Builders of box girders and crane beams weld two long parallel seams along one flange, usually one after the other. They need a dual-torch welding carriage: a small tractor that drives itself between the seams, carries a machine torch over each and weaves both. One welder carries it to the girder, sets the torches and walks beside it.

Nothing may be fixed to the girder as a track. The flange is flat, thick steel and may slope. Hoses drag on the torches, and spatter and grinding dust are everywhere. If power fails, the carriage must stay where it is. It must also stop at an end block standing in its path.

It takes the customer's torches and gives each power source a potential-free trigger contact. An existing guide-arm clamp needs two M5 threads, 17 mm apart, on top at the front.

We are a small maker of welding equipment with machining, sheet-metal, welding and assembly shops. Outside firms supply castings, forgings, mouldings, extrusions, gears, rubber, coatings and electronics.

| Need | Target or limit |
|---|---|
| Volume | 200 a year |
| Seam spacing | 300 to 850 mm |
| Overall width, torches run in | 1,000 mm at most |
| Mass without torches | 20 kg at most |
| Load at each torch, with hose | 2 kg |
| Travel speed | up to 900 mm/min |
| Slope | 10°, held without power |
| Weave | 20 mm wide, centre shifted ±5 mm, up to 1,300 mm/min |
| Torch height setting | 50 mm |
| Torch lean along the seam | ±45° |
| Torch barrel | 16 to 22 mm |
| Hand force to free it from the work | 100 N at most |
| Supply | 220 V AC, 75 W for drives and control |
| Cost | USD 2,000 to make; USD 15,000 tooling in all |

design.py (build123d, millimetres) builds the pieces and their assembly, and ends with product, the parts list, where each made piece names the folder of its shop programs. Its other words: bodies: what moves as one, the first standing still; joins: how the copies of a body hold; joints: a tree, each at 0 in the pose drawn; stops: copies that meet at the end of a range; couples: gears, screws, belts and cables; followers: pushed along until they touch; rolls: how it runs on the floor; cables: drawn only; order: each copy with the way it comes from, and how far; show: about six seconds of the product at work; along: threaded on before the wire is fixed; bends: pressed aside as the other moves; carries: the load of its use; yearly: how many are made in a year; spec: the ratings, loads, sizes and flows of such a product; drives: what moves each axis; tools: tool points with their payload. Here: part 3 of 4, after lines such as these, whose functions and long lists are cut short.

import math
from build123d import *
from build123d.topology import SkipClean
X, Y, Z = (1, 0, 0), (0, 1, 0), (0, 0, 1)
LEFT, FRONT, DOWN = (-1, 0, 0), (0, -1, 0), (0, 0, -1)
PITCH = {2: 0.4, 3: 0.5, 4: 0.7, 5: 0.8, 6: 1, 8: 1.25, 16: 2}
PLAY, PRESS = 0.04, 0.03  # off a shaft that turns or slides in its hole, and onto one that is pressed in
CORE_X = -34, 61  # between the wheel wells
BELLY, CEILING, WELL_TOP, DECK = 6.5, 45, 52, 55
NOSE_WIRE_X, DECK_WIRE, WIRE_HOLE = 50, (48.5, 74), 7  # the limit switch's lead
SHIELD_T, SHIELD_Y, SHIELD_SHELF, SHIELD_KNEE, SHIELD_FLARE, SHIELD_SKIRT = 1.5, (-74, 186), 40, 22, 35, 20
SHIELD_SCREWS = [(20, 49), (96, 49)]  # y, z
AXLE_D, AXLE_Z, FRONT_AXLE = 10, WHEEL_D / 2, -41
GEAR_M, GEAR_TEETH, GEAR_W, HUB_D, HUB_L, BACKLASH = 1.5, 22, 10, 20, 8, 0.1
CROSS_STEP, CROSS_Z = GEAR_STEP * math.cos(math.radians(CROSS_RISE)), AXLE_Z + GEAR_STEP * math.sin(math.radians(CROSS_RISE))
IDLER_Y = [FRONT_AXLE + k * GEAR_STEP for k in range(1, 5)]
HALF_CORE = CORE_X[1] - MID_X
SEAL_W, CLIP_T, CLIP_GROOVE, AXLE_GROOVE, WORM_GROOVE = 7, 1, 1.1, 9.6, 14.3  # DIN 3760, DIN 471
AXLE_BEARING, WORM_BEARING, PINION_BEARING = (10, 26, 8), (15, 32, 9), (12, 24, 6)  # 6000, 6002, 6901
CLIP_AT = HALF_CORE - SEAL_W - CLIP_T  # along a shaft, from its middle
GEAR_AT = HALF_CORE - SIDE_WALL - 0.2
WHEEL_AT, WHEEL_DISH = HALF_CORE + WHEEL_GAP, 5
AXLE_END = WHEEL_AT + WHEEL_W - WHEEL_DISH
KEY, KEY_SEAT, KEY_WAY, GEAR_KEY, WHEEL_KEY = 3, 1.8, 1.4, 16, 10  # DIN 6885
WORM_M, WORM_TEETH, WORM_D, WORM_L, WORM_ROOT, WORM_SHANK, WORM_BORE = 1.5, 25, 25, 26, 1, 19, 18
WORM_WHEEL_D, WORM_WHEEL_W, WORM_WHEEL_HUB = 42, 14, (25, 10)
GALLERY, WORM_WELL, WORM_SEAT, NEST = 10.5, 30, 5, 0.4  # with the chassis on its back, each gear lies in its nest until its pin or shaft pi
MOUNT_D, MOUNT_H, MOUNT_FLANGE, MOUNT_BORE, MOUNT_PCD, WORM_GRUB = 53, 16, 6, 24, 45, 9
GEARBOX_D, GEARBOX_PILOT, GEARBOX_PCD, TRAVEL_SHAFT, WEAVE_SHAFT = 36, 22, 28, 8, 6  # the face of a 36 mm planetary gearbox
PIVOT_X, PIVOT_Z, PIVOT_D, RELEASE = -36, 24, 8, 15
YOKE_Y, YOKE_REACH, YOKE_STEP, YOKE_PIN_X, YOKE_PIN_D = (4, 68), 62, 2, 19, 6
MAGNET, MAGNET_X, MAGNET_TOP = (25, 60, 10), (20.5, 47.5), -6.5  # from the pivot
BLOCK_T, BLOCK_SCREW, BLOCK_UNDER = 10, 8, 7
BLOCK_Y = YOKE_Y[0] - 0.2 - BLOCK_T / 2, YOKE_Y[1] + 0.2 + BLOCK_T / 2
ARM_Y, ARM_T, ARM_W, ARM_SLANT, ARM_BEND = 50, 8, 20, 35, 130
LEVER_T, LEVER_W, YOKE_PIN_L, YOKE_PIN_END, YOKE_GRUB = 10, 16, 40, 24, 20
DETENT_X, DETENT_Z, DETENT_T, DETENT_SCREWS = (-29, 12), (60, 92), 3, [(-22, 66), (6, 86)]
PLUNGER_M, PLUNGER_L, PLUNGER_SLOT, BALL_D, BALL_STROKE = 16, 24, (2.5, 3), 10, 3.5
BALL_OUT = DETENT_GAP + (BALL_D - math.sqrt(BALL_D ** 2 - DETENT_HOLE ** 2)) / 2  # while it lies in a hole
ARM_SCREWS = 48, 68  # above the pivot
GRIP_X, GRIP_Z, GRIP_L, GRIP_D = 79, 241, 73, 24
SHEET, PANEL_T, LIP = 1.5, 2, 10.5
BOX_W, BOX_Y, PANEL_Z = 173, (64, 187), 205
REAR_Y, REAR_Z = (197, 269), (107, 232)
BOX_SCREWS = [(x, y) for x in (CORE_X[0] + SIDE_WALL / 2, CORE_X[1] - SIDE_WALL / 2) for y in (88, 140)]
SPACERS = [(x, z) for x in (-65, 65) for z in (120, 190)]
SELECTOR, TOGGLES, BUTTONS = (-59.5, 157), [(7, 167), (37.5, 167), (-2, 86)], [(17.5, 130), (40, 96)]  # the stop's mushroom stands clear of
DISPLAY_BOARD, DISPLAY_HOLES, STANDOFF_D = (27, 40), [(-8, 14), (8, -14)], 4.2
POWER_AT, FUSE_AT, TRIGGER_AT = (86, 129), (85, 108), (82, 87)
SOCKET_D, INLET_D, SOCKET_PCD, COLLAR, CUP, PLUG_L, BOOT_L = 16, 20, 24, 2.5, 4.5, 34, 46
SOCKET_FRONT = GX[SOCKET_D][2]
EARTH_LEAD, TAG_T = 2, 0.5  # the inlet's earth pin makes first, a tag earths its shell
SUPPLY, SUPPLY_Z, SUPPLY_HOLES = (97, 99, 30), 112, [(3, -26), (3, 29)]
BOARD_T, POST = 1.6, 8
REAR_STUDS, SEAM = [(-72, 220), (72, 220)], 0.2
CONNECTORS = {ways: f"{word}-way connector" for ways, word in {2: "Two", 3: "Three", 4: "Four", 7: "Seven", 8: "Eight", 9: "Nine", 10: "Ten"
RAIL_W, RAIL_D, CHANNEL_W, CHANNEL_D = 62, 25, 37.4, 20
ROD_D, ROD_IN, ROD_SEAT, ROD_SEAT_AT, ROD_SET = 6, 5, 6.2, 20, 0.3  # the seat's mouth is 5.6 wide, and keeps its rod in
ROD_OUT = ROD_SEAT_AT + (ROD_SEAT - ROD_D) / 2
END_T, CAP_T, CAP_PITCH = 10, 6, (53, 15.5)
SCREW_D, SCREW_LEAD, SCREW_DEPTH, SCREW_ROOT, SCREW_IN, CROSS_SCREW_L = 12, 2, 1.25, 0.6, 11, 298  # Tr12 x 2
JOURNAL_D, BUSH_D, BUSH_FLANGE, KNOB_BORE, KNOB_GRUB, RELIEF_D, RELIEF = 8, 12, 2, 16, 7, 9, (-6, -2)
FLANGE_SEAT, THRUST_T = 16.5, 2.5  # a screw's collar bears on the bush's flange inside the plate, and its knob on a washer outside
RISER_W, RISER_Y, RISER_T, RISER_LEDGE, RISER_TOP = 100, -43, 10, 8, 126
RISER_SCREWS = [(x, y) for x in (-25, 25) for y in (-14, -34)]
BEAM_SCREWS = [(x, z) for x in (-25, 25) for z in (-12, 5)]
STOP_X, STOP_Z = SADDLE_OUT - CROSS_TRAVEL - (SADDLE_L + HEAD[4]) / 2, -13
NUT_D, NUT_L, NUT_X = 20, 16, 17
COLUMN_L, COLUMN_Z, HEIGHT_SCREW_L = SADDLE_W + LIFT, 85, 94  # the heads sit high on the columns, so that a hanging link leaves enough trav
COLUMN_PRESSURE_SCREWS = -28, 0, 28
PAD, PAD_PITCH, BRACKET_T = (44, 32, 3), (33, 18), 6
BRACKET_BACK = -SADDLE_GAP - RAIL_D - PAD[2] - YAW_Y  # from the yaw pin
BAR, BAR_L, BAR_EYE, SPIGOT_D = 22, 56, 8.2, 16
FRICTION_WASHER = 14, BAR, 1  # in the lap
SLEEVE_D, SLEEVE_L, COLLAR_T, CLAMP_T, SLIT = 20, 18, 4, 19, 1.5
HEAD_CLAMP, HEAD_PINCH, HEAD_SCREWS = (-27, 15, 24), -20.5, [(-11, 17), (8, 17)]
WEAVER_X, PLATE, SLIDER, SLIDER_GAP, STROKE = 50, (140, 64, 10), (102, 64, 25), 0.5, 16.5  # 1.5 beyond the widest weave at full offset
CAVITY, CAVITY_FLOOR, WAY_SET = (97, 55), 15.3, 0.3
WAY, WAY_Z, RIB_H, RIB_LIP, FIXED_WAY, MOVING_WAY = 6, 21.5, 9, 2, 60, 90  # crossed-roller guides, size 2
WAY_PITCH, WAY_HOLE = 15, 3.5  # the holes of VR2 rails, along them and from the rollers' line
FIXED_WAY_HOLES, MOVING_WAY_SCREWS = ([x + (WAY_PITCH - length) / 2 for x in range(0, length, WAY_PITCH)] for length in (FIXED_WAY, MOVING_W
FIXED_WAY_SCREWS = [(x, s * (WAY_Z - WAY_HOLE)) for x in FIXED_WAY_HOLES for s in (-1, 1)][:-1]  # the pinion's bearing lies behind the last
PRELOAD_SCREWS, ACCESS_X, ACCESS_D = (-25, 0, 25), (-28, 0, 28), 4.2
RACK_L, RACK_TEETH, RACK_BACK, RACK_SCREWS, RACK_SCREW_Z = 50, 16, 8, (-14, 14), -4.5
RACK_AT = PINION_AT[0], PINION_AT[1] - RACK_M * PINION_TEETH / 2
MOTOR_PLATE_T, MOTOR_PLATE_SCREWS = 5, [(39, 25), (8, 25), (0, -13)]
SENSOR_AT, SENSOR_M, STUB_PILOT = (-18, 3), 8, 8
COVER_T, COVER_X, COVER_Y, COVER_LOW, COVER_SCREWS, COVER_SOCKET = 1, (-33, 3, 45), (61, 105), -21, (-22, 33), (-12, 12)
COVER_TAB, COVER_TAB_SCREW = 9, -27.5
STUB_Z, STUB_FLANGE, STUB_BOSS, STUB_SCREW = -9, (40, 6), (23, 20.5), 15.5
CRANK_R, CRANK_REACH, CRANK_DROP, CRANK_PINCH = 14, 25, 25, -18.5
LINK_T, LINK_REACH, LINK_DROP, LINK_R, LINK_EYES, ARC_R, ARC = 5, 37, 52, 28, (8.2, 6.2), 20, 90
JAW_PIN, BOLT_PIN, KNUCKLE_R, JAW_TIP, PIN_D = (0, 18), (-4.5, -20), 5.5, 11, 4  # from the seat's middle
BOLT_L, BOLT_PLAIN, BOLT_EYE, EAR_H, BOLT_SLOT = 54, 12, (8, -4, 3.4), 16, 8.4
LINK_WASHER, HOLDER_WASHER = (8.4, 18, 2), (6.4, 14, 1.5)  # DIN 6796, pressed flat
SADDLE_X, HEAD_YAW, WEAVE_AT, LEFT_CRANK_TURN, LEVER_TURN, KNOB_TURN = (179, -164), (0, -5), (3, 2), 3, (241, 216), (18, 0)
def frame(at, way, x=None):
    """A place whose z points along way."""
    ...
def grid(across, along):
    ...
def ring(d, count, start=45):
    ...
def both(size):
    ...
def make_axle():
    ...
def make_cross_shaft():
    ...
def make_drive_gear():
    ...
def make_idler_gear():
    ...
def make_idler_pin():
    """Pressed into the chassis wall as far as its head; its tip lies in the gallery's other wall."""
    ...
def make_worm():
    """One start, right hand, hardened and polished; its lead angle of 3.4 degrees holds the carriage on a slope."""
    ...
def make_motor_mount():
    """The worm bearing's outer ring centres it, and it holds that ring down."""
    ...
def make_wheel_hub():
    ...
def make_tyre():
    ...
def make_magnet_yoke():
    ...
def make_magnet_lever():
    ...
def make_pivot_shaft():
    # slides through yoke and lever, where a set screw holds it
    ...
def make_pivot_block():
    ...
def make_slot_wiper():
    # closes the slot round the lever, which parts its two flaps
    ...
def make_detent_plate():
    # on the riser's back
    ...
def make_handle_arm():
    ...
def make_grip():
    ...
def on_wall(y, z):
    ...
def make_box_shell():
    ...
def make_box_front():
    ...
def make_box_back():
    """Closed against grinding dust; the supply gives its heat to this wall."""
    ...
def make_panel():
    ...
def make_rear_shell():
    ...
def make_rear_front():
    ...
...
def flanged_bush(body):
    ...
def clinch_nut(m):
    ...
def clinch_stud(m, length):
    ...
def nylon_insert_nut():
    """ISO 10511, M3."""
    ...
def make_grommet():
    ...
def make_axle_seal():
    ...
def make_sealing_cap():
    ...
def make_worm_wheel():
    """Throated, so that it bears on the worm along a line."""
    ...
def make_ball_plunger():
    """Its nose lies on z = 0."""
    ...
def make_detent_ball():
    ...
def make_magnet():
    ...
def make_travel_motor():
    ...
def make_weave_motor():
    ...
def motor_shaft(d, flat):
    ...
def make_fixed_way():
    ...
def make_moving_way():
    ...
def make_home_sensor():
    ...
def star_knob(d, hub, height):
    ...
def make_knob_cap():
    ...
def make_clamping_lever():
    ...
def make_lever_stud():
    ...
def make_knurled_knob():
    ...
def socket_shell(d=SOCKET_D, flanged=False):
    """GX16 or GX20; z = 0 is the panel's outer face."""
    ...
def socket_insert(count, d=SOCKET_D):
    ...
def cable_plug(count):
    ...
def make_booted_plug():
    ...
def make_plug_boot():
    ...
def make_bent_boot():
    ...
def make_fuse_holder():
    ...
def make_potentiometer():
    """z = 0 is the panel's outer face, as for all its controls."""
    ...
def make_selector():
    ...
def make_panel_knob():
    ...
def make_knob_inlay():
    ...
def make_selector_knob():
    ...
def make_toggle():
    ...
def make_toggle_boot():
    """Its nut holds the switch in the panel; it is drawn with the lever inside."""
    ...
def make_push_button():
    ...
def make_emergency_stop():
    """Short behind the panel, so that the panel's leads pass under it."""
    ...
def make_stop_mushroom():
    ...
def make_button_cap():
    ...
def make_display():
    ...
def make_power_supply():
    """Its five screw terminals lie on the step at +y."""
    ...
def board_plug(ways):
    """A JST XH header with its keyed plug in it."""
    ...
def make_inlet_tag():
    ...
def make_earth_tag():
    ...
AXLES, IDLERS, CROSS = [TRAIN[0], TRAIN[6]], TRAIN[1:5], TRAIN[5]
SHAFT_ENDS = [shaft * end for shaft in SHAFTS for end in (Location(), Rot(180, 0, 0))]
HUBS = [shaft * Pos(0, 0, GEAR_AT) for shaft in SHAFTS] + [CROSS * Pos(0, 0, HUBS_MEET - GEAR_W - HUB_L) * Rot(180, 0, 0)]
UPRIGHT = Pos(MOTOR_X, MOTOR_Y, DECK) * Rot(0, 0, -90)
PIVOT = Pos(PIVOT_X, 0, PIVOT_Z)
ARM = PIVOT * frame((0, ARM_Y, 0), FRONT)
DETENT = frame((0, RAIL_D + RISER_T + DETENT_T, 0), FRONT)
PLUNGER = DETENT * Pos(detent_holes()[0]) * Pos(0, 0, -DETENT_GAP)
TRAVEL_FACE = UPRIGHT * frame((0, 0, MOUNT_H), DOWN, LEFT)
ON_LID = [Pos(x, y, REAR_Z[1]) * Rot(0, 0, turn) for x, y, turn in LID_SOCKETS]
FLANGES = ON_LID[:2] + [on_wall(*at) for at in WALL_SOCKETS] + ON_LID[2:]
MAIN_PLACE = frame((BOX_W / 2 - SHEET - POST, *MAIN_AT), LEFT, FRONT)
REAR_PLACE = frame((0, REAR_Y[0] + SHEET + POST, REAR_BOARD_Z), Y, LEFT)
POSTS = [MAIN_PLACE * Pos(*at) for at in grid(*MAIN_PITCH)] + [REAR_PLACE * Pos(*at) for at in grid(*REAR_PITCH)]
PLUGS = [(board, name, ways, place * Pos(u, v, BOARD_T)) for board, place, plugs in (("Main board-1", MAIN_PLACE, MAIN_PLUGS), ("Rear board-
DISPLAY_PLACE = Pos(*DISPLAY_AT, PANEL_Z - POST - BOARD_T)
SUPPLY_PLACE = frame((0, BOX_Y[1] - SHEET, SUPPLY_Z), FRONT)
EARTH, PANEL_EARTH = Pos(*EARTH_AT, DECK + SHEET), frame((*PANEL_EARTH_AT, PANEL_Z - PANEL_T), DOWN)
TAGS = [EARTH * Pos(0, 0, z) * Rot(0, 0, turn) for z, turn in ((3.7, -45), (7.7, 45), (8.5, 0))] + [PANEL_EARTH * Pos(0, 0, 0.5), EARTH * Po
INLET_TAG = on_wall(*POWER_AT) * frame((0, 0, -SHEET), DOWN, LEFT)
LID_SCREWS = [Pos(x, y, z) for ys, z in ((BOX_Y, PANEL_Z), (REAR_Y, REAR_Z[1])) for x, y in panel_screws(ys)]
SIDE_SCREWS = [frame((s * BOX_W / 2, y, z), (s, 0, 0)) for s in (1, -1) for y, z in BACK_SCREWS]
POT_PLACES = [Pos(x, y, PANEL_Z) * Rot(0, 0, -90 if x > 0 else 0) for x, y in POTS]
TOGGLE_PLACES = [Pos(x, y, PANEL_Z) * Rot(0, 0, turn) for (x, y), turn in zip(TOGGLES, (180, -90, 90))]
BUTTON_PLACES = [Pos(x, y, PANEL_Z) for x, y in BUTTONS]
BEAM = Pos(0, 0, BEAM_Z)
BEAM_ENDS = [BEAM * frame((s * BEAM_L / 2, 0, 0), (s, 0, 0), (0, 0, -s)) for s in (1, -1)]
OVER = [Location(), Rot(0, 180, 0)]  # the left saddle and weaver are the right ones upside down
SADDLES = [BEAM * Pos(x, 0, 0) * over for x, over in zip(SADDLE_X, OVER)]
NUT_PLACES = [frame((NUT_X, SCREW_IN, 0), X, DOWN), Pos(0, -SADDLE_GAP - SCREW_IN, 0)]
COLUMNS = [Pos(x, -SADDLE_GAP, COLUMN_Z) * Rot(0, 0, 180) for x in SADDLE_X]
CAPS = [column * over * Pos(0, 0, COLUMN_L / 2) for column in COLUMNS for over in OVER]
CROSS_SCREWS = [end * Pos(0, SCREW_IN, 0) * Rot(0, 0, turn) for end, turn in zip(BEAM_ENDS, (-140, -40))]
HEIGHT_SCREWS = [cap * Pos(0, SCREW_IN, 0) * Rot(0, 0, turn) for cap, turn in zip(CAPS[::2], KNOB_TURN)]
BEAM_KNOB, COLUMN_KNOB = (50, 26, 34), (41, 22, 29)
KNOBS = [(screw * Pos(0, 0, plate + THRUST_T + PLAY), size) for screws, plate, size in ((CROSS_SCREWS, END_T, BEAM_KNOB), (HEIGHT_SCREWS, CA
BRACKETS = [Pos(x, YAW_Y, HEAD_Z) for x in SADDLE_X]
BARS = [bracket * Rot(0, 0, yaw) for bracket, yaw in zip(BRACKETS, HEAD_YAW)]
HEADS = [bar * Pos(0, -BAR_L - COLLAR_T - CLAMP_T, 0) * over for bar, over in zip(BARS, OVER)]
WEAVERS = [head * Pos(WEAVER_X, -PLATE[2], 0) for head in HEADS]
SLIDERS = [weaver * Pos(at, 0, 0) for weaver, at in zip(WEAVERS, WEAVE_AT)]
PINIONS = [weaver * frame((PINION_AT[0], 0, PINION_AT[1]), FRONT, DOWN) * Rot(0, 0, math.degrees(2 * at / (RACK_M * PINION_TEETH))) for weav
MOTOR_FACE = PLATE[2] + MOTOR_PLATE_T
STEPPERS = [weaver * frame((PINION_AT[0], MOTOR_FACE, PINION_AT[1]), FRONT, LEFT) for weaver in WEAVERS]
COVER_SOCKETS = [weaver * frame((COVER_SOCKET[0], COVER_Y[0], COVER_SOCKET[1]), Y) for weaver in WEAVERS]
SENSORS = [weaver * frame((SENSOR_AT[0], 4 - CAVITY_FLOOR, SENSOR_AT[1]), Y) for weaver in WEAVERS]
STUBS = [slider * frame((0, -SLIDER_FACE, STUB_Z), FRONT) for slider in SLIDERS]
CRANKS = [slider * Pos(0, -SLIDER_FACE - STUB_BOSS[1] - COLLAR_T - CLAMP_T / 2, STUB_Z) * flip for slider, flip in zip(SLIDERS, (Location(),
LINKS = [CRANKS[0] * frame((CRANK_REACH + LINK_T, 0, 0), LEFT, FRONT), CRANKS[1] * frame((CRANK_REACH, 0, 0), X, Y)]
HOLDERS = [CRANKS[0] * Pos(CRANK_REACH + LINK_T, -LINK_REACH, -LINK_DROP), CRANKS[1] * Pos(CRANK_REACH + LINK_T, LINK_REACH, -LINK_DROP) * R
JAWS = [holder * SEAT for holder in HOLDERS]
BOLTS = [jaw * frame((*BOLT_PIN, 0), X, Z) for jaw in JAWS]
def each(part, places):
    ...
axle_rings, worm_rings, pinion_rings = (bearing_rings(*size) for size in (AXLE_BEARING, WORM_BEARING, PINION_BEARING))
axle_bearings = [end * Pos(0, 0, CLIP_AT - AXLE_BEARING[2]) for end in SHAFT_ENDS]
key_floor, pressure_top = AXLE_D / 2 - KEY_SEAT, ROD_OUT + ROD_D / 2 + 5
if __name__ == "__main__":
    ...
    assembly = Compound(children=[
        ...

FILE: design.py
        *each(button_screw(4, 10), [frame((CORE_X[1] + SHIELD_T, y, z), X) for y, z in SHIELD_SCREWS]),  # Shield screw
        *each(make_axle(), AXLES),  # Axle
        CROSS * make_cross_shaft(),  # Cross shaft-1
        *each(axle_rings[0], axle_bearings),  # Axle bearing inner
        *each(axle_rings[1], axle_bearings),  # Axle bearing outer
        *each(circlip(AXLE_GROOVE, 1.8, 2.7), [end * Pos(0, 0, CLIP_AT) for end in SHAFT_ENDS] + [end * Pos(0, 0, WHEEL_AT - CLIP_T) for end in SHAFT_ENDS[:4]]),  # Circlip
        *each(make_axle_seal(), [end * Pos(0, 0, HALF_CORE - SEAL_W) for end in SHAFT_ENDS[:4]]),  # Axle seal
        *each(make_sealing_cap(), [end * Pos(0, 0, HALF_CORE - SEAL_W) for end in SHAFT_ENDS[4:]]),  # Sealing cap
        *each(make_drive_gear(), HUBS[:3]),  # Drive gear
        HUBS[3] * make_worm_wheel(),  # Worm wheel-1
        *each(parallel_key(GEAR_KEY), [hub * frame((key_floor, 0, -(GEAR_W + HUB_L) / 2), X, Z) for hub in HUBS]),  # Gear key
        *each(set_screw(3, 4), [hub * frame((key_floor + KEY + 4, 0, -GEAR_W - HUB_L / 2), X) for hub in HUBS]),  # Gear set screw

        *each(make_idler_gear(), [idler * Pos(0, 0, GEAR_AT) for idler in IDLERS]),  # Idler gear
        *each(make_idler_pin(), [frame((CORE_X[1], y, AXLE_Z), LEFT) for y in IDLER_Y]),  # Idler pin
        *each(make_wheel_hub(), [end * Pos(0, 0, WHEEL_AT) for end in SHAFT_ENDS[:4]]),  # Wheel hub
        *each(make_tyre(), [end * Pos(0, 0, WHEEL_AT) for end in SHAFT_ENDS[:4]]),  # Tyre
        *each(parallel_key(WHEEL_KEY), [end * frame((key_floor, 0, (WHEEL_AT + AXLE_END) / 2), X, Z) for end in SHAFT_ENDS[:4]]),  # Wheel key
        *each(tube(4.3, 16, 1.5), [end * Pos(0, 0, AXLE_END) for end in SHAFT_ENDS[:4]]),  # Wheel washer
        *each(button_screw(4, 10), [end * Pos(0, 0, AXLE_END + 1.5) for end in SHAFT_ENDS[:4]]),  # Wheel screw
        UPRIGHT * Pos(0, 0, CROSS_Z - DECK) * make_worm(),  # Worm-1
        UPRIGHT * Pos(0, 0, -WORM_SEAT) * worm_rings[0],  # Worm bearing inner-1
        UPRIGHT * Pos(0, 0, -WORM_SEAT) * worm_rings[1],  # Worm bearing outer-1
        UPRIGHT * Pos(0, 0, WORM_BEARING[2] - WORM_SEAT) * circlip(WORM_GROOVE, 2.2, 3.6),  # Worm circlip-1
        UPRIGHT * frame((8, 0, WORM_GRUB), X) * set_screw(4, 5),  # Worm set screw-1
        UPRIGHT * make_motor_mount(),  # Motor mount-1
        *each(cap_screw(4, 14), [UPRIGHT * Pos(x, y, MOUNT_FLANGE) for x, y in ring(MOUNT_PCD, 4)]),  # Mount screw
        TRAVEL_FACE * make_travel_motor(),  # Travel motor-1
        TRAVEL_FACE * Rot(0, 0, 180) * motor_shaft(TRAVEL_SHAFT, 1),  # Travel motor shaft-1
        *each(cap_screw(3, 10), [UPRIGHT * frame((x, y, MOUNT_H - 5), DOWN) for x, y in ring(GEARBOX_PCD, 4)]),  # Travel motor screw
        PIVOT * make_magnet_yoke(),  # Magnet yoke-1
        *each(make_magnet(), [PIVOT * Pos(x, sum(YOKE_Y) / 2, MAGNET_TOP) for x in MAGNET_X]),  # Magnet
        ARM * make_magnet_lever(),  # Magnet lever-1
        PIVOT * frame((YOKE_PIN_X, YOKE_PIN_END + 2, 0), Y) * spring_pin(YOKE_PIN_D, YOKE_PIN_L),  # Yoke pin-1
        PIVOT * frame((0, sum(YOKE_Y) / 2, 0), Y) * make_pivot_shaft(),  # Pivot shaft-1
        PIVOT * frame((0, YOKE_GRUB, (PLAY - PIVOT_D) / 2 - 4), DOWN) * set_screw(4, 4),  # Pivot set screw-1
        *each(make_pivot_block(), [PIVOT * Pos(0, y, 0) for y in BLOCK_Y]),  # Pivot block
        *each(cap_screw(4, 35), [PIVOT * frame((x, y, -BLOCK_UNDER), DOWN) for y in BLOCK_Y for x in both(2 * BLOCK_SCREW)]),  # Pivot screw
        ARM * Pos(0, 0, -ARM_T) * make_handle_arm(),  # Handle arm-1
        *each(button_screw(6, 16), [ARM * Pos(0, y, LEVER_T) for y in ARM_SCREWS]),  # Arm screw
        Pos(0, 0, DECK) * make_slot_wiper(),  # Slot wiper-1
        PLUNGER * make_ball_plunger(),  # Ball plunger-1
        PLUNGER * Pos(0, 0, BALL_OUT - BALL_STROKE) * make_detent_ball(),  # Detent ball-1
        DETENT * make_detent_plate(),  # Detent plate-1
        *each(button_screw(4, 10), [DETENT * frame((*at, 0), DOWN) for at in DETENT_SCREWS]),  # Detent screw
        ARM * Pos(GRIP_X, GRIP_Z, 0) * make_grip(),  # Grip-1
        ARM * Pos(GRIP_X, GRIP_Z, GRIP_L) * tube(8.4, 20, 2),  # Grip washer-1
        ARM * Pos(GRIP_X, GRIP_Z, GRIP_L + 2) * cap_screw(8, 90),  # Grip bolt-1
        ARM * frame((GRIP_X, GRIP_Z, -ARM_T), DOWN) * dome_nut(),  # Grip nut-1
        Location() * make_box_shell(),  # Box shell-1
        Pos(0, BOX_Y[0], 0) * make_box_front(),  # Box front-1
        Pos(0, BOX_Y[1] - SHEET, 0) * make_box_back(),  # Box back-1
        *each(cap_screw(5, 10), [Pos(x, y, DECK + SHEET) for x, y in BOX_SCREWS]),  # Box screw
        Pos(*DECK_WIRE, DECK + SHEET) * make_grommet(),  # Grommet-1
        *each(clinch_nut(4), [frame((x, BOX_Y[1] - SHEET, z), FRONT) for x, z in SPACERS]),  # Clinch nut
        *each(tube(4.3, 10, REAR_Y[0] - BOX_Y[1]), [frame((x, BOX_Y[1], z), Y) for x, z in SPACERS]),  # Spacer
        *each(cap_screw(4, 16), [frame((x, REAR_Y[0] + SHEET, z), Y) for x, z in SPACERS]),  # Rear box screw
        Location() * make_rear_shell(),  # Rear shell-1
        Pos(0, REAR_Y[0], 0) * make_rear_front(),  # Rear front-1
        *each(clinch_stud(3, 6), [frame((x, REAR_Y[0], z), Y) for x, z in REAR_STUDS]),  # Flush stud
        Location() * make_rear_cover(),  # Rear cover-1
        *each(pan_screw(3, 6), SIDE_SCREWS),  # Rear cover screw
        Pos(0, 0, REAR_Z[1] - PANEL_T) * make_rear_lid(),  # Rear lid-1
        Pos(0, 0, PANEL_Z - PANEL_T) * make_panel(),  # Panel-1
        *each(pan_screw(3, 6), LID_SCREWS),  # Panel screw
        *each(clinch_nut(3), [screw * frame((0, 0, -t - SHEET), DOWN) for screws, t in ((LID_SCREWS, PANEL_T), (SIDE_SCREWS, SHEET)) for screw in screws]),  # Cover nut
        *each(make_potentiometer(), POT_PLACES),  # Potentiometer
        *each(hex_nut(7, 10, 2), POT_PLACES),  # Potentiometer nut
        *each(make_panel_knob(), POT_PLACES),  # Panel knob
        *each(make_knob_inlay(), POT_PLACES),  # Knob inlay
        Pos(*SELECTOR, PANEL_Z) * make_selector(),  # Mode selector-1
        Pos(*SELECTOR, PANEL_Z) * hex_nut(9, 12, 2),  # Selector nut-1
        Pos(*SELECTOR, PANEL_Z) * make_selector_knob(),  # Selector knob-1
        *each(make_toggle(), TOGGLE_PLACES),  # Toggle switch
        *each(make_toggle_boot(), TOGGLE_PLACES),  # Toggle boot
        BUTTON_PLACES[0] * make_emergency_stop(),  # Stop button-1
        BUTTON_PLACES[1] * make_push_button(),  # Start button-1
        BUTTON_PLACES[0] * make_stop_mushroom(),  # Stop button cap-1
        BUTTON_PLACES[1] * make_button_cap(),  # Start button cap-1
        *each(hex_nut(12, 14, 2.5), [BUTTON_PLACES[1] * Pos(0, 0, -PANEL_T - 2.5), on_wall(*FUSE_AT) * Pos(0, 0, -SHEET - 2.5)]),  # Panel nut
        DISPLAY_PLACE * make_display_board(),  # Display board-1
        DISPLAY_PLACE * Pos(0, 0, BOARD_T) * make_display(),  # Display-1
        *each(tube(3, STANDOFF_D, POST), [DISPLAY_PLACE * frame((x, y, BOARD_T + POST), DOWN) for x, y in DISPLAY_HOLES]),  # Display standoff
        *each(pan_screw(3, 6), [DISPLAY_PLACE * frame((x, y, 0), DOWN) for x, y in DISPLAY_HOLES]),  # Display screw
        *each(socket_shell(flanged=True), FLANGES[0:4:2]),  # Link socket
        *each(socket_insert(8), FLANGES[0:4:2]),  # Link socket insert
        *each(socket_shell(flanged=True), FLANGES[1:4:2]),  # Flanged socket
        *each(socket_insert(7), FLANGES[1:4:2]),  # Flanged socket insert
        FLANGES[4] * socket_shell(flanged=True),  # Right trigger socket-1
        FLANGES[4] * socket_insert(2),  # Right trigger insert-1
        *each(pan_screw(3, 8), [flange * Pos(x, y, 1.5) for flange in FLANGES for x, y in ring(SOCKET_PCD, 3, 90)]),  # Socket screw
        *each(nylon_insert_nut(), [flange * frame((x, y, -PANEL_T if flange in ON_LID else -SHEET), DOWN) for flange in FLANGES for x, y in ring(SOCKET_PCD, 3, 90)]),  # Socket screw nut
        on_wall(*TRIGGER_AT) * socket_shell(),  # Left trigger socket-1
        on_wall(*TRIGGER_AT) * socket_insert(2),  # Left trigger insert-1
        on_wall(*POWER_AT) * socket_shell(INLET_D),  # Power inlet-1
        on_wall(*POWER_AT) * socket_insert(3, INLET_D),  # Power inlet insert-1
        INLET_TAG * make_inlet_tag(),  # Inlet earth tag-1
        INLET_TAG * Pos(0, 0, TAG_T) * hex_nut(INLET_D, 23, 2),  # Inlet nut-1
        *each(socket_shell(), COVER_SOCKETS),  # Weaver socket
        *each(socket_insert(7), COVER_SOCKETS),  # Weaver socket insert
        *each(hex_nut(SOCKET_D, 18, 2), [place * Pos(0, 0, -COVER_T - 2) for place in COVER_SOCKETS] + [on_wall(*TRIGGER_AT) * Pos(0, 0, -SHEET - 2), BUTTON_PLACES[0] * Pos(0, 0, -PANEL_T - 2)]),  # Socket nut
        on_wall(*FUSE_AT) * make_fuse_holder(),  # Fuse holder-1
        *each(cable_plug(8), FLANGES[0:4:2]),  # Link plug
        *each(cable_plug(7), [FLANGES[1], COVER_SOCKETS[0]]),  # Cable plug
        *each(make_booted_plug(), [FLANGES[3], COVER_SOCKETS[1]]),  # Booted plug
        FLANGES[3] * make_plug_boot(),  # Plug boot-1
        COVER_SOCKETS[1] * make_bent_boot(),  # Bent boot-1
        SUPPLY_PLACE * make_power_supply(),  # Power supply-1
        *each(pan_screw(3, 5), [SUPPLY_PLACE * frame((x, y, -SHEET), DOWN) for x, y in SUPPLY_HOLES]),  # Supply screw
        EARTH * frame((0, 0, -SHEET), DOWN) * button_screw(4, 16),  # Earth stud-1
        PANEL_EARTH * Pos(0, 0, -PANEL_T) * clinch_stud(4, 10),  # Panel earth stud-1
        *each(tube(4.3, 8, 0.5), [EARTH, PANEL_EARTH]),  # Earth washer
        *each(hex_nut(4, 7, 3.2), [EARTH * Pos(0, 0, z) for z in (0.5, 4.5, 10.1)] + [PANEL_EARTH * Pos(0, 0, 1.3)]),  # Earth nut
        *each(make_earth_tag(), TAGS),  # Earth tag
        MAIN_PLACE * make_main_board(),  # Main board-1
        REAR_PLACE * make_rear_board(),  # Rear board-1
        *each(hex_nut(3, 5.5, POST), [post * Pos(0, 0, -POST) for post in POSTS]),  # Board standoff
        *each(pan_screw(3, 5), [post * Pos(0, 0, BOARD_T) for post in POSTS]),  # Board screw
        *each(pan_screw(3, 5), [post * frame((0, 0, -POST - SHEET), DOWN) for post in POSTS]),  # Standoff screw
        *each(board_plug(2), [place for _, _, ways, place in PLUGS if ways == 2]),  # Two-way connector
        *each(board_plug(3), [place for _, _, ways, place in PLUGS if ways == 3]),  # Three-way connector
        *each(board_plug(4), [place for _, _, ways, place in PLUGS if ways == 4]),  # Four-way connector
        *each(board_plug(7), [place for _, _, ways, place in PLUGS if ways == 7]),  # Seven-way connector
        *each(board_plug(8), [place for _, _, ways, place in PLUGS if ways == 8]),  # Eight-way connector
        *each(board_plug(9), [place for _, _, ways, place in PLUGS if ways == 9]),  # Nine-way connector
        *each(board_plug(10), [place for _, _, ways, place in PLUGS if ways == 10]),  # Ten-way connector
        *each(board_plug(11), [place for _, _, ways, place in PLUGS if ways == 11]),  # Eleven-way connector
        Location() * make_riser(),  # Riser-1
        *each(cap_screw(6, 20), [Pos(x, y, DECK + RISER_T) for x, y in RISER_SCREWS]),  # Riser screw
        BEAM * make_beam(),  # Beam-1
        *each(cap_screw(6, 14), [BEAM * frame((x, CHANNEL_D, z), FRONT) for x, z in BEAM_SCREWS]),  # Beam screw
        *each(make_beam_rod(), [BEAM * frame((0, ROD_IN, z), X) for z in both(2 * ROD_OUT)]),  # Beam rod
        *each(set_screw(4, 5), [BEAM * Pos(x, ROD_IN, pressure_top) for x in pressure_screws()] + [column * frame((-pressure_top, ROD_IN, z), LEFT) for column in COLUMNS for z in COLUMN_PRESSURE_SCREWS]),  # Pressure screw
        *each(cap_screw(4, 5), [BEAM * frame((s * STOP_X, CHANNEL_D, STOP_Z), FRONT) for s in (1, -1)]),  # Stop screw
        *each(make_end_plate(), BEAM_ENDS),  # End plate
        *each(cap_screw(4, 16), [end * Pos(x, y, END_T - 4) for end in BEAM_ENDS for x, y in cap_screws()]),  # End screw
        *each(flanged_bush(END_T), [screw * frame((0, 0, BUSH_FLANGE), DOWN) for screw in CROSS_SCREWS]),  # End bush
        *each(make_cross_screw(), CROSS_SCREWS),  # Cross screw
        *each(star_knob(*BEAM_KNOB), [place for place, _ in KNOBS[:2]]),  # Beam knob
        *each(make_knob_cap(), [place * Pos(0, 0, size[2]) for place, size in KNOBS[:2]]),  # Beam knob cap
        *each(star_knob(*COLUMN_KNOB), [place for place, _ in KNOBS[2:]]),  # Column knob
        *each(make_knob_cap(), [place * Pos(0, 0, size[2]) for place, size in KNOBS[2:]]),  # Column knob cap
        *each(set_screw(4, 8), [place * frame((JOURNAL_D / 2 + 7, 0, KNOB_GRUB), X) for place, _ in KNOBS]),  # Knob set screw
        *each(tube(BUSH_D + 0.2, 20, THRUST_T), [place * Pos(0, 0, -THRUST_T - PLAY) for place, _ in KNOBS]),  # Thrust washer
        *each(make_saddle(), SADDLES),  # Saddle
        *each(make_gib(), [saddle * place for saddle in SADDLES for place in gib_places()[:2]]),  # Gib
        *each(make_column_gib(), [saddle * place for saddle in SADDLES for place in gib_places()[2:]]),  # Column gib
        *each(make_slide_nut(), [saddle * place for saddle in SADDLES for place in NUT_PLACES]),  # Slide nut
        *each(make_column(), COLUMNS),  # Column
        *each(make_column_rod(), [column * Pos(x, ROD_IN, 0) for column in COLUMNS for x in both(2 * ROD_OUT)]),  # Column rod
        *each(make_column_cap(), CAPS),  # Column cap
        *each(cap_screw(4, 12), [cap * Pos(x, y, CAP_T - 4) for cap in CAPS for x, y in cap_screws()]),  # Cap screw
        *each(flanged_bush(CAP_T), [screw * frame((0, 0, BUSH_FLANGE), DOWN) for screw in HEIGHT_SCREWS]),  # Cap bush
        *each(make_height_screw(), HEIGHT_SCREWS),  # Height screw
        *each(make_insulating_pad(), [bracket * frame((0, BRACKET_BACK, 0), Y) for bracket in BRACKETS]),  # Insulating pad
        *each(make_head_bracket(), BRACKETS),  # Head bracket
        *each(cap_screw(4, 10), [bracket * frame((x, BRACKET_BACK - BRACKET_T + 4, z), FRONT) for bracket in BRACKETS for x, z in grid(*PAD_PITCH)]),  # Bracket screw
        *each(tube(*FRICTION_WASHER), BRACKETS),  # Friction washer
        *each(make_head_bar(), BARS),  # Head bar
        *each(make_clamping_lever(), [bracket * Pos(0, 0, BAR / 2) * Rot(0, 0, turn) for bracket, turn in zip(BRACKETS, LEVER_TURN)]),  # Clamping lever
        *each(make_lever_stud(), [bracket * Pos(0, 0, BAR / 2) for bracket in BRACKETS]),  # Lever stud
        *each(make_insulating_sleeve(), [head * frame((0, CLAMP_T + COLLAR_T, 0), FRONT, LEFT) for head in HEADS] + [stub * Pos(0, 0, STUB_BOSS[1]) * Rot(0, 0, turn) for stub, turn in zip(STUBS, (-90, 90))]),  # Insulating sleeve
        *each(make_head_clamp(), HEADS),  # Head clamp
        *each(cap_screw(6, 25), [head * frame((HEAD_PINCH, CLAMP_T / 2, -HEAD_CLAMP[1]), DOWN) for head in HEADS] + [crank * frame((-CRANK_R, 0, CRANK_PINCH), LEFT) for crank in CRANKS]),  # Pinch screw
        *each(cap_screw(5, 20), [head * frame((x, CLAMP_T - 8, z), Y) for head in HEADS for x, z in HEAD_SCREWS]),  # Head screw
        *each(make_weaver_plate(), WEAVERS),  # Weaver plate
        *each(make_fixed_way(), [weaver * over for weaver in WEAVERS for over in OVER]),  # Fixed way
        *each(cap_screw(3, 20), [weaver * frame((x, PLATE[2] - 4, z), Y) for weaver in WEAVERS for x, z in FIXED_WAY_SCREWS]),  # Fixed way screw
        *each(make_slider(), SLIDERS),  # Slider
        *each(make_moving_way(), [slider * over for slider in SLIDERS for over in OVER]),  # Moving way
        *each(cap_screw(2, 8), [slider * frame((x, WAY - 2.1 - CAVITY_FLOOR, z), Y) for slider in SLIDERS for x in MOVING_WAY_SCREWS for z in both(2 * (WAY_Z + WAY_HOLE))]),  # Moving way screw
        *each(set_screw(4, 10), [slider * Pos(x, -RIB_H - WAY / 2, WAY_Z + WAY + 10) for slider in SLIDERS for x in PRELOAD_SCREWS]),  # Preload screw
        *each(hex_nut(4, 7, 3.2), [slider * Pos(x, -RIB_H - WAY / 2, SLIDER[1] / 2) for slider in SLIDERS for x in PRELOAD_SCREWS]),  # Preload nut
        *each(make_rack(), [slider * Pos(RACK_AT[0], -CAVITY_FLOOR, RACK_AT[1]) for slider in SLIDERS]),  # Rack
        *each(cap_screw(3, 16), [slider * frame((RACK_AT[0] + x, GEAR_W - CAVITY_FLOOR, RACK_AT[1] + RACK_SCREW_Z), Y) for slider in SLIDERS for x in RACK_SCREWS]),  # Rack screw
        *each(cap_screw(3, 6), [slider * frame((SENSOR_AT[0], -CAVITY_FLOOR, SENSOR_AT[1]), Y) for slider in SLIDERS]),  # Target screw
        *each(make_home_sensor(), SENSORS),  # Home sensor
        *each(hex_nut(8, 13, 4), [weaver * frame((SENSOR_AT[0], PLATE[2], SENSOR_AT[1]), Y) for weaver in WEAVERS]),  # Sensor nut
        *each(make_pinion(), PINIONS),  # Pinion
        *each(pinion_rings[0], [pinion * Pos(0, 0, -PLATE[2]) for pinion in PINIONS]),  # Pinion bearing inner
        *each(pinion_rings[1], [pinion * Pos(0, 0, -PLATE[2]) for pinion in PINIONS]),  # Pinion bearing outer
        *each(set_screw(4, 4), [pinion * frame((6.5, 0, 0), X) for pinion in PINIONS]),  # Pinion set screw
        *each(make_weave_motor(), STEPPERS),  # Weave motor
        *each(motor_shaft(WEAVE_SHAFT, 0.5), [pinion * Pos(0, 0, -MOTOR_FACE) for pinion in PINIONS]),  # Weave motor shaft
        *each(sunk_screw(3, 10), [stepper * Pos(x, y, MOTOR_PLATE_T) for stepper in STEPPERS for x, y in ring(GEARBOX_PCD, 4)]),  # Weave motor screw
        *each(make_motor_plate(), [weaver * Pos(0, PLATE[2], 0) for weaver in WEAVERS]),  # Motor plate
        *each(cap_screw(4, 12), [weaver * frame((x, MOTOR_FACE, z), Y) for weaver in WEAVERS for x, z in MOTOR_PLATE_SCREWS]),  # Motor plate screw
        *each(make_cover_band(), WEAVERS),  # Cover band
        *each(make_cover_roof(), [weaver * Pos(0, 0, PLATE[1] / 2) for weaver in WEAVERS]),  # Cover roof
        *each(make_cover_floor(), [weaver * Pos(0, 0, COVER_LOW - COVER_T) for weaver in WEAVERS]),  # Cover floor
        *each(pan_screw(3, 6), [weaver * Pos(x, PLATE[2] / 2, PLATE[1] / 2 + COVER_T) for weaver in WEAVERS for x in COVER_SCREWS]),  # Cover screw
        *each(pan_screw(3, 6), [weaver * frame((x, PLATE[2] + COVER_T, COVER_TAB_SCREW), Y) for weaver in WEAVERS for x in COVER_SCREWS]),  # Tab screw
        STUBS[0] * make_round_stub(),  # Round stub-1
        STUBS[1] * make_square_stub(),  # Square stub-1
        *each(cap_screw(4, 14), [stub * Pos(x, 0, STUB_FLANGE[1]) for stub in STUBS for x in both(2 * STUB_SCREW)]),  # Stub screw
        *each(make_crank(), CRANKS),  # Crank
        *each(make_link(), LINKS),  # Link
        *each(tube(*LINK_WASHER), [crank * frame((CRANK_REACH + LINK_T, 0, 0), X) for crank in CRANKS]),  # Link washer
        *each(button_screw(8, 20), [crank * frame((CRANK_REACH + LINK_T + LINK_WASHER[2], 0, 0), X) for crank in CRANKS]),  # Link screw
        *each(make_torch_holder(), HOLDERS),  # Torch holder
        *each(tube(*HOLDER_WASHER), [holder * frame((-LINK_T, y, 0), LEFT) for holder in HOLDERS for y in (0, -ARC_R)]),  # Holder washer
        *each(cap_screw(6, 14), [holder * frame((-LINK_T - HOLDER_WASHER[2], y, 0), LEFT) for holder in HOLDERS for y in (0, -ARC_R)]),  # Holder screw
        *each(make_torch_jaw(), JAWS),  # Torch jaw
        *each(spring_pin(PIN_D, 30), [jaw * Pos(*at, -15) for jaw in JAWS for at in (JAW_PIN, BOLT_PIN)]),  # Holder pin
        *each(make_swing_bolt(), BOLTS),  # Swing bolt
        *each(make_knurled_knob(), [bolt * Pos(0, 0, JAW_TIP - BOLT_PIN[0]) for bolt in BOLTS]),  # Knurled knob
    ])


# ---------------------------------------------------------------- pieces


def point(place, x=0, y=0, z=0):
    return [round(c, 3) for c in (place * Pos(x, y, z)).position]


def heading(place, way=Z):
    return [round(c, 6) for c in (place * Pos(way)).position - place.position]


def copies(name, *numbers):
    return [f"{name}-{n}" for n in numbers]


def every(name, count, side=0):
    """All copies of a piece, or those of one side."""
    return copies(name, *range(side * count + 1, (side + 1) * count + 1))


def thread(male, d, pitch, z0, z1, at=(0, 0)):
    return {"male": male, "d": d, "pitch": pitch, "from": [*at, z0], "to": [*at, z1]}


def unit(name, material, finish, grams, *threads, **more):
    return {"bought": name, "material": material, "finish": finish, "grams": grams, **({"threads": list(threads)} if threads else {}), **more}


SILVER, YELLOW, ORANGE, BLACK, GREY = "anodised aluminium", "#f5a900 anodised aluminium", "#e08a3c anodised aluminium", "black powder paint", "#d6d8dc paint"

MADE = {
    ("aluminium 6061-T6", SILVER): ["Chassis", "Nose block", "Motor mount", "End plate", "Column cap", "Saddle", "Head bracket", "Head bar", "Head clamp", "Motor plate", "Round stub", "Square stub", "Crank"],
    ("aluminium 6061-T6", YELLOW): ["Weaver plate", "Slider", "Torch jaw"],
    ("aluminium 6063-T6", SILVER): ["Riser", "Beam", "Column"],
    ("aluminium 6061-T6", ORANGE): ["Torch holder"],
    ("aluminium 5052-H32", SILVER): ["Bottom cover", "Port cover"],
    ("aluminium 5052-H32", GREY): ["Panel", "Rear lid"],
    ("steel DC01", BLACK): ["Box shell", "Box front", "Box back", "Rear shell", "Rear front", "Rear cover", "Cover band", "Cover roof", "Cover floor"],
    ("structural steel S355", BLACK): ["Handle arm"],
    ("structural steel S355", "blackened steel"): ["Magnet lever"],
    ("mild steel S235", "blackened steel"): ["Magnet yoke", "Link"],
    ("steel C45", "steel"): ["Axle", "Cross shaft", "Drive gear", "Idler pin", "Worm", "Pivot shaft", "Rack", "Pinion", "Cross screw", "Height screw"],
    ("steel C45", "blackened steel"): ["Detent plate"],
    ("free-cutting steel 11SMnPb30", "zinc steel"): ["Wheel hub", "Swing bolt"],
    ("hardened shaft steel", "steel"): ["Beam rod", "Column rod"],
    ("phosphor bronze", "bronze"): ["Worm foot", "Idler gear", "Pivot block", "Gib", "Column gib", "Slide nut"],
    ("brass C260", "brass"): ["Spatter shield"],
    ("phenolic laminate", "#7a3b24 plastic"): ["Insulating sleeve"],
    ("phenolic laminate", "black plastic"): ["Insulating pad"],
    ("acetal (POM)", "black plastic"): ["Grip"],
    ("rubber NBR", "black rubber"): ["Tyre"],
    ("rubber CR", "black rubber"): ["Slot wiper"],
    ("FR4", "green plastic"): ["Main board", "Rear board", "Display board"],
}
# Set screws, the ball plunger, and the screws of stops, wheels, handle and bottom, go in with medium threadlocker. The grip bolt is of class 10.9.
STANDARD = {
    "Bottom screw": "ISO10642 M3x8", "Weave motor screw": "ISO10642 M3x10",
    "Port screw": "ISO7045 M3x8", "Rear cover screw": "ISO7045 M3x6", "Panel screw": "ISO7045 M3x6", "Display screw": "ISO7045 M3x6", "Socket screw": "ISO7045 M3x8",
    "Cover screw": "ISO7045 M3x6", "Tab screw": "ISO7045 M3x6", "Supply screw": "ISO7045 M3x5", "Board screw": "ISO7045 M3x5", "Standoff screw": "ISO7045 M3x5",
    "Shield screw": "ISO7380 M4x10", "Wheel screw": "ISO7380 M4x10", "Detent screw": "ISO7380 M4x10", "Earth stud": "ISO7380 M4x16", "Arm screw": "ISO7380 M6x16", "Link screw": "ISO7380 M8x20",
    "Moving way screw": "ISO4762 M2x8", "Target screw": "ISO4762 M3x6", "Travel motor screw": "ISO4762 M3x10", "Rack screw": "ISO4762 M3x16", "Fixed way screw": "ISO4762 M3x20",
    "Stop screw": "ISO4762 M4x5", "Bracket screw": "ISO4762 M4x10", "Mount screw": "ISO4762 M4x14", "Cap screw": "ISO4762 M4x12", "Motor plate screw": "ISO4762 M4x12", "Stub screw": "ISO4762 M4x14",
    "Rear box screw": "ISO4762 M4x16", "End screw": "ISO4762 M4x16", "Nose screw": "ISO4762 M4x20", "Pivot screw": "ISO4762 M4x35", "Box screw": "ISO4762 M5x10",
    "Head screw": "ISO4762 M5x20", "Beam screw": "ISO4762 M6x14", "Holder screw": "ISO4762 M6x14", "Riser screw": "ISO4762 M6x20", "Pinch screw": "ISO4762 M6x25", "Grip bolt": "ISO4762 M8x90",
    "Gear set screw": "ISO4026 M3x4", "Pinion set screw": "ISO4026 M4x4", "Worm set screw": "ISO4026 M4x5", "Pressure screw": "ISO4026 M4x5", "Knob set screw": "ISO4026 M4x8", "Preload screw": "ISO4026 M4x10",
    "Pivot set screw": "ISO4026 M4x4", "Grease plug": "ISO4026 M6x8",
    "Earth nut": "ISO4032 M4", "Preload nut": "ISO4032 M4", "Sensor nut": "ISO4035 M8x1", "Grip nut": "DIN1587 M8", "Socket screw nut": "ISO10511 M3",
    "Clinch nut": "CLINCH M4", "Cover nut": "CLINCH M3", "Panel earth stud": "STUD M4x10", "Flush stud": "STUD M3x6", "Display standoff": "STANDOFF M3x8",
    "Axle bearing inner": "BEARING 6000", "Axle bearing outer": "BEARING 6000", "Worm bearing inner": "BEARING 6002", "Worm bearing outer": "BEARING 6002",
    "Pinion bearing inner": "BEARING 6901", "Pinion bearing outer": "BEARING 6901",
}
TRAVEL_MOTOR = "planetary gear motor 36 mm, 24 V, 1 A, 200 rpm, 0.9 N m, with two-channel Hall encoder"
BALL_PLUNGER = "ball plunger M16 x 24, slot, steel, 50 to 110 N"
WEAVE_MOTOR = "stepper motor NEMA 14 x 52, 24 V, 1 A, with 27:1 planetary gearbox 36 mm, 3 N m"
ROLLER_GUIDE = "crossed-roller guide way, size 2, rails 60 and 90 with cage"
LIMIT_SWITCH = "sealed plunger limit switch M12, normally closed, 24 V 2 A"
LEVER = "ratchet clamp handle 62 mm, zinc, with M8 x 20 stud"
BIG_KNOB, SMALL_KNOB, POT_KNOB = "five-lobe knob 50 with cap, steel bush 8", "five-lobe knob 41 with cap, steel bush 8", "skirted control knob 20 mm for a 6 mm D shaft"
STOP_BUTTON, START_BUTTON = "emergency stop 16 mm, short body, red mushroom 30 on yellow collar 38, latching, turn to release, normally closed, 24 V 1 A", "push button 12 mm, momentary, normally open, 24 V 2 A"
BOOTED_PLUG = "round metal cable plug GX16, 7 contacts, with rubber boot, 125 V, 5 A"
GEARBOX_THREADS = [thread(False, 3, 0.5, 0, -7, at) for at in ring(GEARBOX_PCD, 4)]
PLUG_THREAD, FOR_PLUG, FOR_NUT = thread(False, SOCKET_D, 1, 5, SOCKET_FRONT), thread(True, SOCKET_D, 1, COLLAR, SOCKET_FRONT), thread(True, SOCKET_D, 1, 0, -7)


def socket(shell, insert, kind, grams, *threads):
    name = f"round metal connector {kind}"
    return {shell: unit(name, "zinc alloy, nickel plated", "nickel", grams, *threads), insert: unit(name, "phenolic with brass pins", "black plastic", 2)}


def knob_thread(size):
    return {"male": False, "d": 4, "pitch": PITCH[4], "from": [size[1] / 2, 0, KNOB_GRUB], "to": [JOURNAL_D / 2, 0, KNOB_GRUB]}


UNITS = {
    "Travel motor": unit(TRAVEL_MOTOR, "steel and zinc", "steel", 379, *GEARBOX_THREADS),
    "Travel motor shaft": unit(TRAVEL_MOTOR, "steel C45", "steel", 11),
    "Worm wheel": unit("throated worm wheel, module 1.5, 25 teeth, for a 25 mm worm, right hand, bore 10 H7 with keyway", "phosphor bronze", "bronze", 165,
                       {"male": False, "d": 3, "pitch": PITCH[3], "from": [WORM_WHEEL_HUB[0] / 2, 0, -GEAR_W - HUB_L / 2], "to": [AXLE_D / 2, 0, -GEAR_W - HUB_L / 2]}),
    "Ball plunger": unit(BALL_PLUNGER, "mild steel", "blackened steel", 28.8, thread(True, PLUNGER_M, PITCH[PLUNGER_M], -PLUNGER_L, 0)),
    "Detent ball": unit(BALL_PLUNGER, "hardened steel", "steel", 4.1),
    "Weave motor": unit(WEAVE_MOTOR, "steel and aluminium", "blackened steel", 520, *GEARBOX_THREADS),
    "Weave motor shaft": unit(WEAVE_MOTOR, "steel C45", "steel", 6),
    "Fixed way": unit(ROLLER_GUIDE, "bearing steel 100Cr6", "steel", 18, *[{"male": False, "d": 3, "pitch": PITCH[3], "from": [x, -RIB_H, WAY_Z - WAY_HOLE], "to": [x, -RIB_H - WAY, WAY_Z - WAY_HOLE]} for x in FIXED_WAY_HOLES]),
    "Moving way": unit(ROLLER_GUIDE, "bearing steel 100Cr6", "steel", 23),
    "Circlip": unit("shaft circlip DIN 471 10 x 1, groove 9.6 x 1.1", "spring steel", "blackened spring steel", 0.4, flexible=True),
    "Worm circlip": unit("shaft circlip DIN 471 15 x 1, groove 14.3 x 1.1", "spring steel", "blackened spring steel", 0.7, flexible=True),
    "Axle seal": unit("radial lip seal DIN 3760 A 10 x 26 x 7, NBR", "rubber NBR", "black rubber", 4),
    "Sealing cap": unit("bore sealing cap 26 x 7, NBR", "rubber NBR", "black rubber", 4),
    "Gear key": unit("parallel key DIN6885 A 3 x 3 x 16, steel C45", "steel C45", "bright steel", 1.1),
    "Wheel key": unit("parallel key DIN6885 A 3 x 3 x 10, steel C45", "steel C45", "bright steel", 0.66),
    "Wheel washer": unit("mudguard washer 4.3 x 16 x 1.5", "mild steel", "zinc steel", 2.2),
    "Link washer": unit("conical spring washer DIN 6796, 8.4 x 18 x 2", "spring steel", "blackened spring steel", 3.1),
    "Holder washer": unit("conical spring washer DIN 6796, 6.4 x 14 x 1.5", "spring steel", "zinc steel", 1.4),
    "Earth washer": unit("toothed lock washer DIN 6797 A 4.3", "spring steel", "zinc steel", 0.1),
    "Thrust washer": unit("sintered bronze thrust washer 12.2 x 20 x 2.5", "sintered bronze", "bronze", 3.3),
    "Friction washer": unit("friction washer 14 x 22 x 1, resin-bonded lining", "friction lining", "dark grey plastic", 0.4),
    "Grommet": unit("rubber grommet for a 10 mm hole, 10 x 7, 1.5 mm panel", "rubber", "black rubber", 0.68, flexible=True),
    "Holder pin": unit("slotted spring pin 4 x 30, heavy", "spring steel", "steel", 1.8),
    "Yoke pin": unit("slotted spring pin 6 x 40, heavy", "spring steel", "steel", 5.4),
    "Grip washer": unit("washer 8.4 x 20 x 2", "mild steel", "zinc steel", 4),
    "Spacer": unit("spacer sleeve 4.3 x 10 x 10, aluminium", "aluminium", "aluminium", 1.7),
    "Magnet": unit("block magnet 60 x 25 x 10, NdFeB N48SH", "neodymium", "nickel", 113),
    "End bush": unit("flanged sintered bush 8 x 12 x 12, flange 16 x 2", "sintered bronze", "bronze", 6.5),
    "Cap bush": unit("flanged sintered bush 8 x 12 x 8, flange 16 x 2", "sintered bronze", "bronze", 4.5),
    "Beam knob": unit(BIG_KNOB, "bakelite", "black plastic", 55, knob_thread(BEAM_KNOB)),
    "Beam knob cap": unit(BIG_KNOB, "ABS", "black plastic", 0.4),
    "Column knob": unit(SMALL_KNOB, "bakelite", "black plastic", 35, knob_thread(COLUMN_KNOB)),
    "Column knob cap": unit(SMALL_KNOB, "ABS", "#1f6fe0 plastic", 0.4),
    "Clamping lever": unit(LEVER, "zinc die casting", "black powder coat", 60),
    "Lever stud": unit(LEVER, "mild steel", "zinc steel", 26, thread(True, 8, PITCH[8], 0, -20)),
    "Knurled knob": unit("knurled knob 40, M6 through bush", "bakelite", "black plastic", 26, thread(False, 6, PITCH[6], 0, 19)),
    "Home sensor": unit("inductive proximity sensor M8 x 30, range 2 mm, NPN open collector, 24 V", "nickel brass", "nickel", 12, thread(True, 8, 1, 0.5, 28)),
    "Limit switch": unit(LIMIT_SWITCH, "nickel brass", "nickel", 12, thread(True, 12, 1, 0, -11)),
    "Limit plunger": unit(LIMIT_SWITCH, "stainless steel 304", "stainless steel", 10),
    "Potentiometer": unit("rotary potentiometer 16 mm, 10k linear, D shaft 15, M7", "zinc steel", "zinc steel", 8, thread(True, 7, 0.75, -PANEL_T, 4)),
    "Potentiometer nut": unit("thin panel nut M7x0.75, hexagon 10, 2 thick, brass", "brass", "nickel", 0.9, thread(False, 7, 0.75, 0, 2)),
    "Panel knob": unit(POT_KNOB, "ABS", "black plastic", 3),
    "Knob inlay": unit(POT_KNOB, "aluminium", "aluminium", 0.3),
    "Mode selector": unit("coded rotary switch, 5 positions, M9, 24 V 0.3 A", "zinc steel", "zinc steel", 14, thread(True, 9, 0.75, -PANEL_T, 4)),
    "Selector nut": unit("thin panel nut M9x0.75, hexagon 12, 2 thick, brass", "brass", "nickel", 1.1, thread(False, 9, 0.75, 0, 2)),
    "Selector knob": unit("pointer knob 18 mm for a 6 mm D shaft", "ABS", "chrome", 2.5),
    "Toggle switch": unit("toggle switch M12, two poles, 24 V 3 A", "bakelite", "black plastic", 20, thread(True, 12, 0.75, -PANEL_T, 7)),
    "Toggle boot": unit("toggle switch boot with M12 nut", "rubber", "black rubber", 3, thread(False, 12, 0.75, 0, 7)),
    "Stop button": unit(STOP_BUTTON, "PA6", "#f5c400 plastic", 12, thread(True, SOCKET_D, 1, 0, -9)),
    "Stop button cap": unit(STOP_BUTTON, "PA6", "#e8203c plastic", 6),
    "Start button": unit(START_BUTTON, "PA6", "#1f6fe0 plastic", 5, thread(True, 12, 0.75, 0, -9)),
    "Start button cap": unit(START_BUTTON, "PA6", "black plastic", 0.6),
    "Panel nut": unit("thin panel nut M12x0.75, hexagon 14, 2.5 thick, brass", "brass", "nickel", 1.2, thread(False, 12, 0.75, 0, 2.5)),
    "Display": unit("LED display, 3 digits of 7 mm, red, common anode", "epoxy", "dark grey plastic", 2.5),
    **socket("Link socket", "Link socket insert", "GX16, flanged socket, 8 pins, 125 V, 5 A", 11, FOR_PLUG),
    **socket("Flanged socket", "Flanged socket insert", "GX16, flanged socket, 7 pins, 125 V, 5 A", 11, FOR_PLUG),
    **socket("Right trigger socket", "Right trigger insert", "GX16, flanged socket, 2 pins, 125 V, 7 A", 11),
    **socket("Left trigger socket", "Left trigger insert", "GX16, panel socket, 2 pins, 125 V, 7 A", 8, FOR_NUT),
    **socket("Power inlet", "Power inlet insert", "GX20, mains inlet, 3 pins with leading earth, 250 V, 7 A", 14, thread(True, INLET_D, 1, 0, -8)),
    **socket("Weaver socket", "Weaver socket insert", "GX16, panel socket, 7 pins, 125 V, 5 A", 8, FOR_PLUG, FOR_NUT),
    "Socket nut": unit("thin panel nut M16x1, hexagon 18, 2 thick, brass", "brass", "nickel", 1.4, thread(False, SOCKET_D, 1, 0, 2)),
    "Inlet nut": unit("thin panel nut M20x1, hexagon 23, 2 thick, brass", "brass", "nickel", 2.4, thread(False, INLET_D, 1, 0, 2)),
    "Link plug": unit("round metal cable plug GX16, 8 contacts, with cable clamp, 125 V, 5 A", "zinc alloy, nickel plated", "nickel", 23, PLUG_THREAD),
    "Cable plug": unit("round metal cable plug GX16, 7 contacts, with cable clamp, 125 V, 5 A", "zinc alloy, nickel plated", "nickel", 23, PLUG_THREAD),
    "Booted plug": unit(BOOTED_PLUG, "zinc alloy, nickel plated", "nickel", 12, PLUG_THREAD),
    "Plug boot": unit(BOOTED_PLUG, "rubber", "black rubber", 6),
    "Bent boot": unit(BOOTED_PLUG, "rubber", "black rubber", 6),
    "Fuse holder": unit("panel fuse holder M12 with fuse 5 x 20, 250 V T2 A", "bakelite", "black plastic", 7, thread(True, 12, 0.75, 0, -9)),
    "Power supply": unit("enclosed power supply 230 V to 24 V 75 W, 3.2 A, 99 x 97 x 30", "aluminium", "aluminium", 250, *[thread(False, 3, PITCH[3], 0, 4, at) for at in SUPPLY_HOLES]),
    "Earth tag": unit("crimp ring terminal M4, 0.5-1.5 mm2", "copper, tinned", "tin", 0.6),
    "Inlet earth tag": unit("earthing solder tag M20, toothed, 0.5 thick", "brass, tinned", "tin", 0.7),
    "Board standoff": unit("brass board pillar M3 x 8, tapped through", "brass", "brass", 1.4, thread(False, 3, PITCH[3], 0, POST)),
    **{name: unit(f"JST XH header with keyed plug, {ways} ways, 3 A", "PA6 with tinned brass pins", "white plastic", round(0.16 + 0.18 * ways, 1)) for ways, name in CONNECTORS.items()},
}

pieces = {name: {"folder": name.lower().replace(" ", "_"), "material": material, "finish": finish} for (material, finish), names in MADE.items() for name in names}
pieces |= {name: {"bought": size} for name, size in STANDARD.items()} | UNITS
pieces["Cross screw"]["threads"] = [thread(True, SCREW_D, SCREW_LEAD, RELIEF[0], -CROSS_SCREW_L)]
pieces["Height screw"]["threads"] = [thread(True, SCREW_D, SCREW_LEAD, RELIEF[0], -HEIGHT_SCREW_L)]
pieces["Slide nut"]["threads"] = [thread(False, SCREW_D, SCREW_LEAD, *both(NUT_L))]
pieces["Swing bolt"]["threads"] = [thread(True, 6, PITCH[6], BOLT_PLAIN, BOLT_L)]
pieces["Panel earth stud"]["finish"] = GREY
pieces["Slot wiper"]["flexible"] = True
for name in ("Grip bolt", "Nose screw"):
    pieces[name]["finish"] = "zinc steel"

# ---------------------------------------------------------------- bodies and joints

BACK = Y
bodies, joins, joints, stops, couples, drives, tools = {"frame": []}, [], [], [], [], [], []


def joint(name, kind, on, place, way, members, **more):
    """A joint and the body that it moves share a name."""
    bodies[name] = members
    joints.append({"name": name, "type": kind, "on": on, "moves": name, "at": point(place), "axis": heading(place, way), **more})


def join(how, members, others):
    """Joins each member to its partner; one partner may serve them all."""
    joins.extend([member, others[k * len(others) // len(members)], how] for k, member in enumerate(members))


def stop(name, *ends):
    stops.extend({"joint": name, "at": at, "between": [a, b]} for at, a, b in ends)


def couple(follows, drive, ratio, *between):
    couples.append({"follows": follows, "drive": drive, "ratio": ratio, "between": list(between)})


def on_shaft(k):
    return every("Axle bearing inner", 2, k) + every("Circlip", 2, k) + [f"{name}-{k + 1}" for name in ("Drive gear", "Gear key", "Gear set screw")]


for k, name in enumerate(("front axle", "travel")):
    wheels = [copy for piece in ("Wheel hub", "Tyre", "Wheel key", "Wheel washer", "Wheel screw") for copy in every(piece, 2, k)]
    joint(name, "hinge", "frame", AXLES[k], Z, [f"Axle-{k + 1}"] + on_shaft(k) + every("Circlip", 2, k + 3) + wheels)
joint("cross shaft", "hinge", "frame", CROSS, Z, ["Cross shaft-1", "Worm wheel-1", "Gear key-4", "Gear set screw-4"] + on_shaft(2))
joint("worm", "hinge", "frame", UPRIGHT, Z, ["Worm-1", "Worm bearing inner-1", "Worm circlip-1", "Worm set screw-1", "Travel motor shaft-1"])
for n, idler in enumerate(IDLERS, 1):
    joint(f"idler {n}", "hinge", "frame", idler, Z, [f"Idler gear-{n}"])
couple("worm", "cross shaft", WORM_TEETH, "Worm-1", "Worm wheel-1")
train = [("travel", "Drive gear-2"), ("cross shaft", "Drive gear-3"), *[(f"idler {n}", f"Idler gear-{n}") for n in (4, 3, 2, 1)], ("front axle", "Drive gear-1")]
for (drive, driver), (follows, follower) in zip(train, train[1:]):
    couple(follows, drive, -1, follower, driver)
# 0.9 N m x 25 at an efficiency of 0.4 pulls 360 N, with 480 N and 240 MPa on the worm wheel's flanks; the bridge's current limit sets the peak
drives.append({"joint": "travel", "by": ["Travel motor-1", "Travel motor shaft-1"], "rated": 9, "peak": 12, "speed": 48, "brake": False})

joint("magnet", "hinge", "frame", PIVOT, FRONT, ["Magnet yoke-1", "Magnet lever-1", "Yoke pin-1", "Pivot shaft-1", "Pivot set screw-1", "Handle arm-1", "Ball plunger-1", "Grip-1", "Grip washer-1", "Grip bolt-1", "Grip nut-1"]
      + every("Magnet", 2) + every("Arm screw", 2), range=[0, RELEASE], holds_by=["Detent ball-1", "Detent plate-1"])
joint("detent", "slide", "magnet", PLUNGER, DOWN, ["Detent ball-1"], range=[BALL_OUT - BALL_STROKE, BALL_OUT])
stop("magnet", (0, "Magnet lever-1", "Chassis-1"), (RELEASE, "Magnet lever-1", "Chassis-1"))

join("press", every("Axle bearing outer", 6) + every("Axle seal", 4) + every("Sealing cap", 2) + every("Idler pin", 4) + ["Worm bearing outer-1"], ["Chassis-1"])
join("press", every("Axle bearing inner", 6), ["Axle-1", "Axle-2", "Cross shaft-1"])
join("press", ["Worm bearing inner-1"], ["Worm-1"])
join("overmould", every("Tyre", 4), every("Wheel hub", 4))
join("press", ["Yoke pin-1"], ["Magnet yoke-1"])
join("glue", ["Slot wiper-1"], ["Chassis-1"])
join("glue", every("Magnet", 2), ["Magnet yoke-1"])
join("weld", ["Box front-1", "Box back-1"], ["Box shell-1"])
join("weld", ["Rear front-1"], ["Rear shell-1"])
join("weld", every("Cover roof", 2), every("Cover band", 2))
join("weld", every("Cover floor", 2), every("Cover band", 2))
join("press", every("Clinch nut", 4), ["Box back-1"])
join("press", every("Flush stud", 2), ["Rear front-1"])
join("press", every("Cover nut", 12), ["Box shell-1", "Rear shell-1", "Rear cover-1"])
join("press", every("Display standoff", 2) + ["Panel earth stud-1"], ["Panel-1"])
join("press", every("Panel knob", 6) + ["Selector knob-1"], every("Potentiometer", 6) + ["Mode selector-1"])
join("press", ["Power inlet insert-1", "Left trigger insert-1"], ["Power inlet-1", "Left trigger socket-1"])
join("solder", ["Display-1"], ["Display board-1"])
for ways, name in CONNECTORS.items():
    boards = [board for board, _, count, _ in PLUGS if count == ways]
    join("solder", every(name, len(boards)), boards)
join("glue", every("Pressure screw", len(pressure_screws())), ["Beam-1"])  # medium threadlocker, which lets them be set again
join("press", every("End bush", 2) + every("Cap bush", 2), every("End plate", 2) + copies("Column cap", 1, 3))
for name in ("Gib", "Column gib"):
    join("press", every(name, 4), every("Saddle", 2))  # a snug fit that only locates them; the rods keep them in
join("glue", every("Friction washer", 2), every("Head bracket", 2))
join("glue", every("Insulating sleeve", 4), every("Head bar", 2) + ["Round stub-1", "Square stub-1"])  # heat-cured epoxy
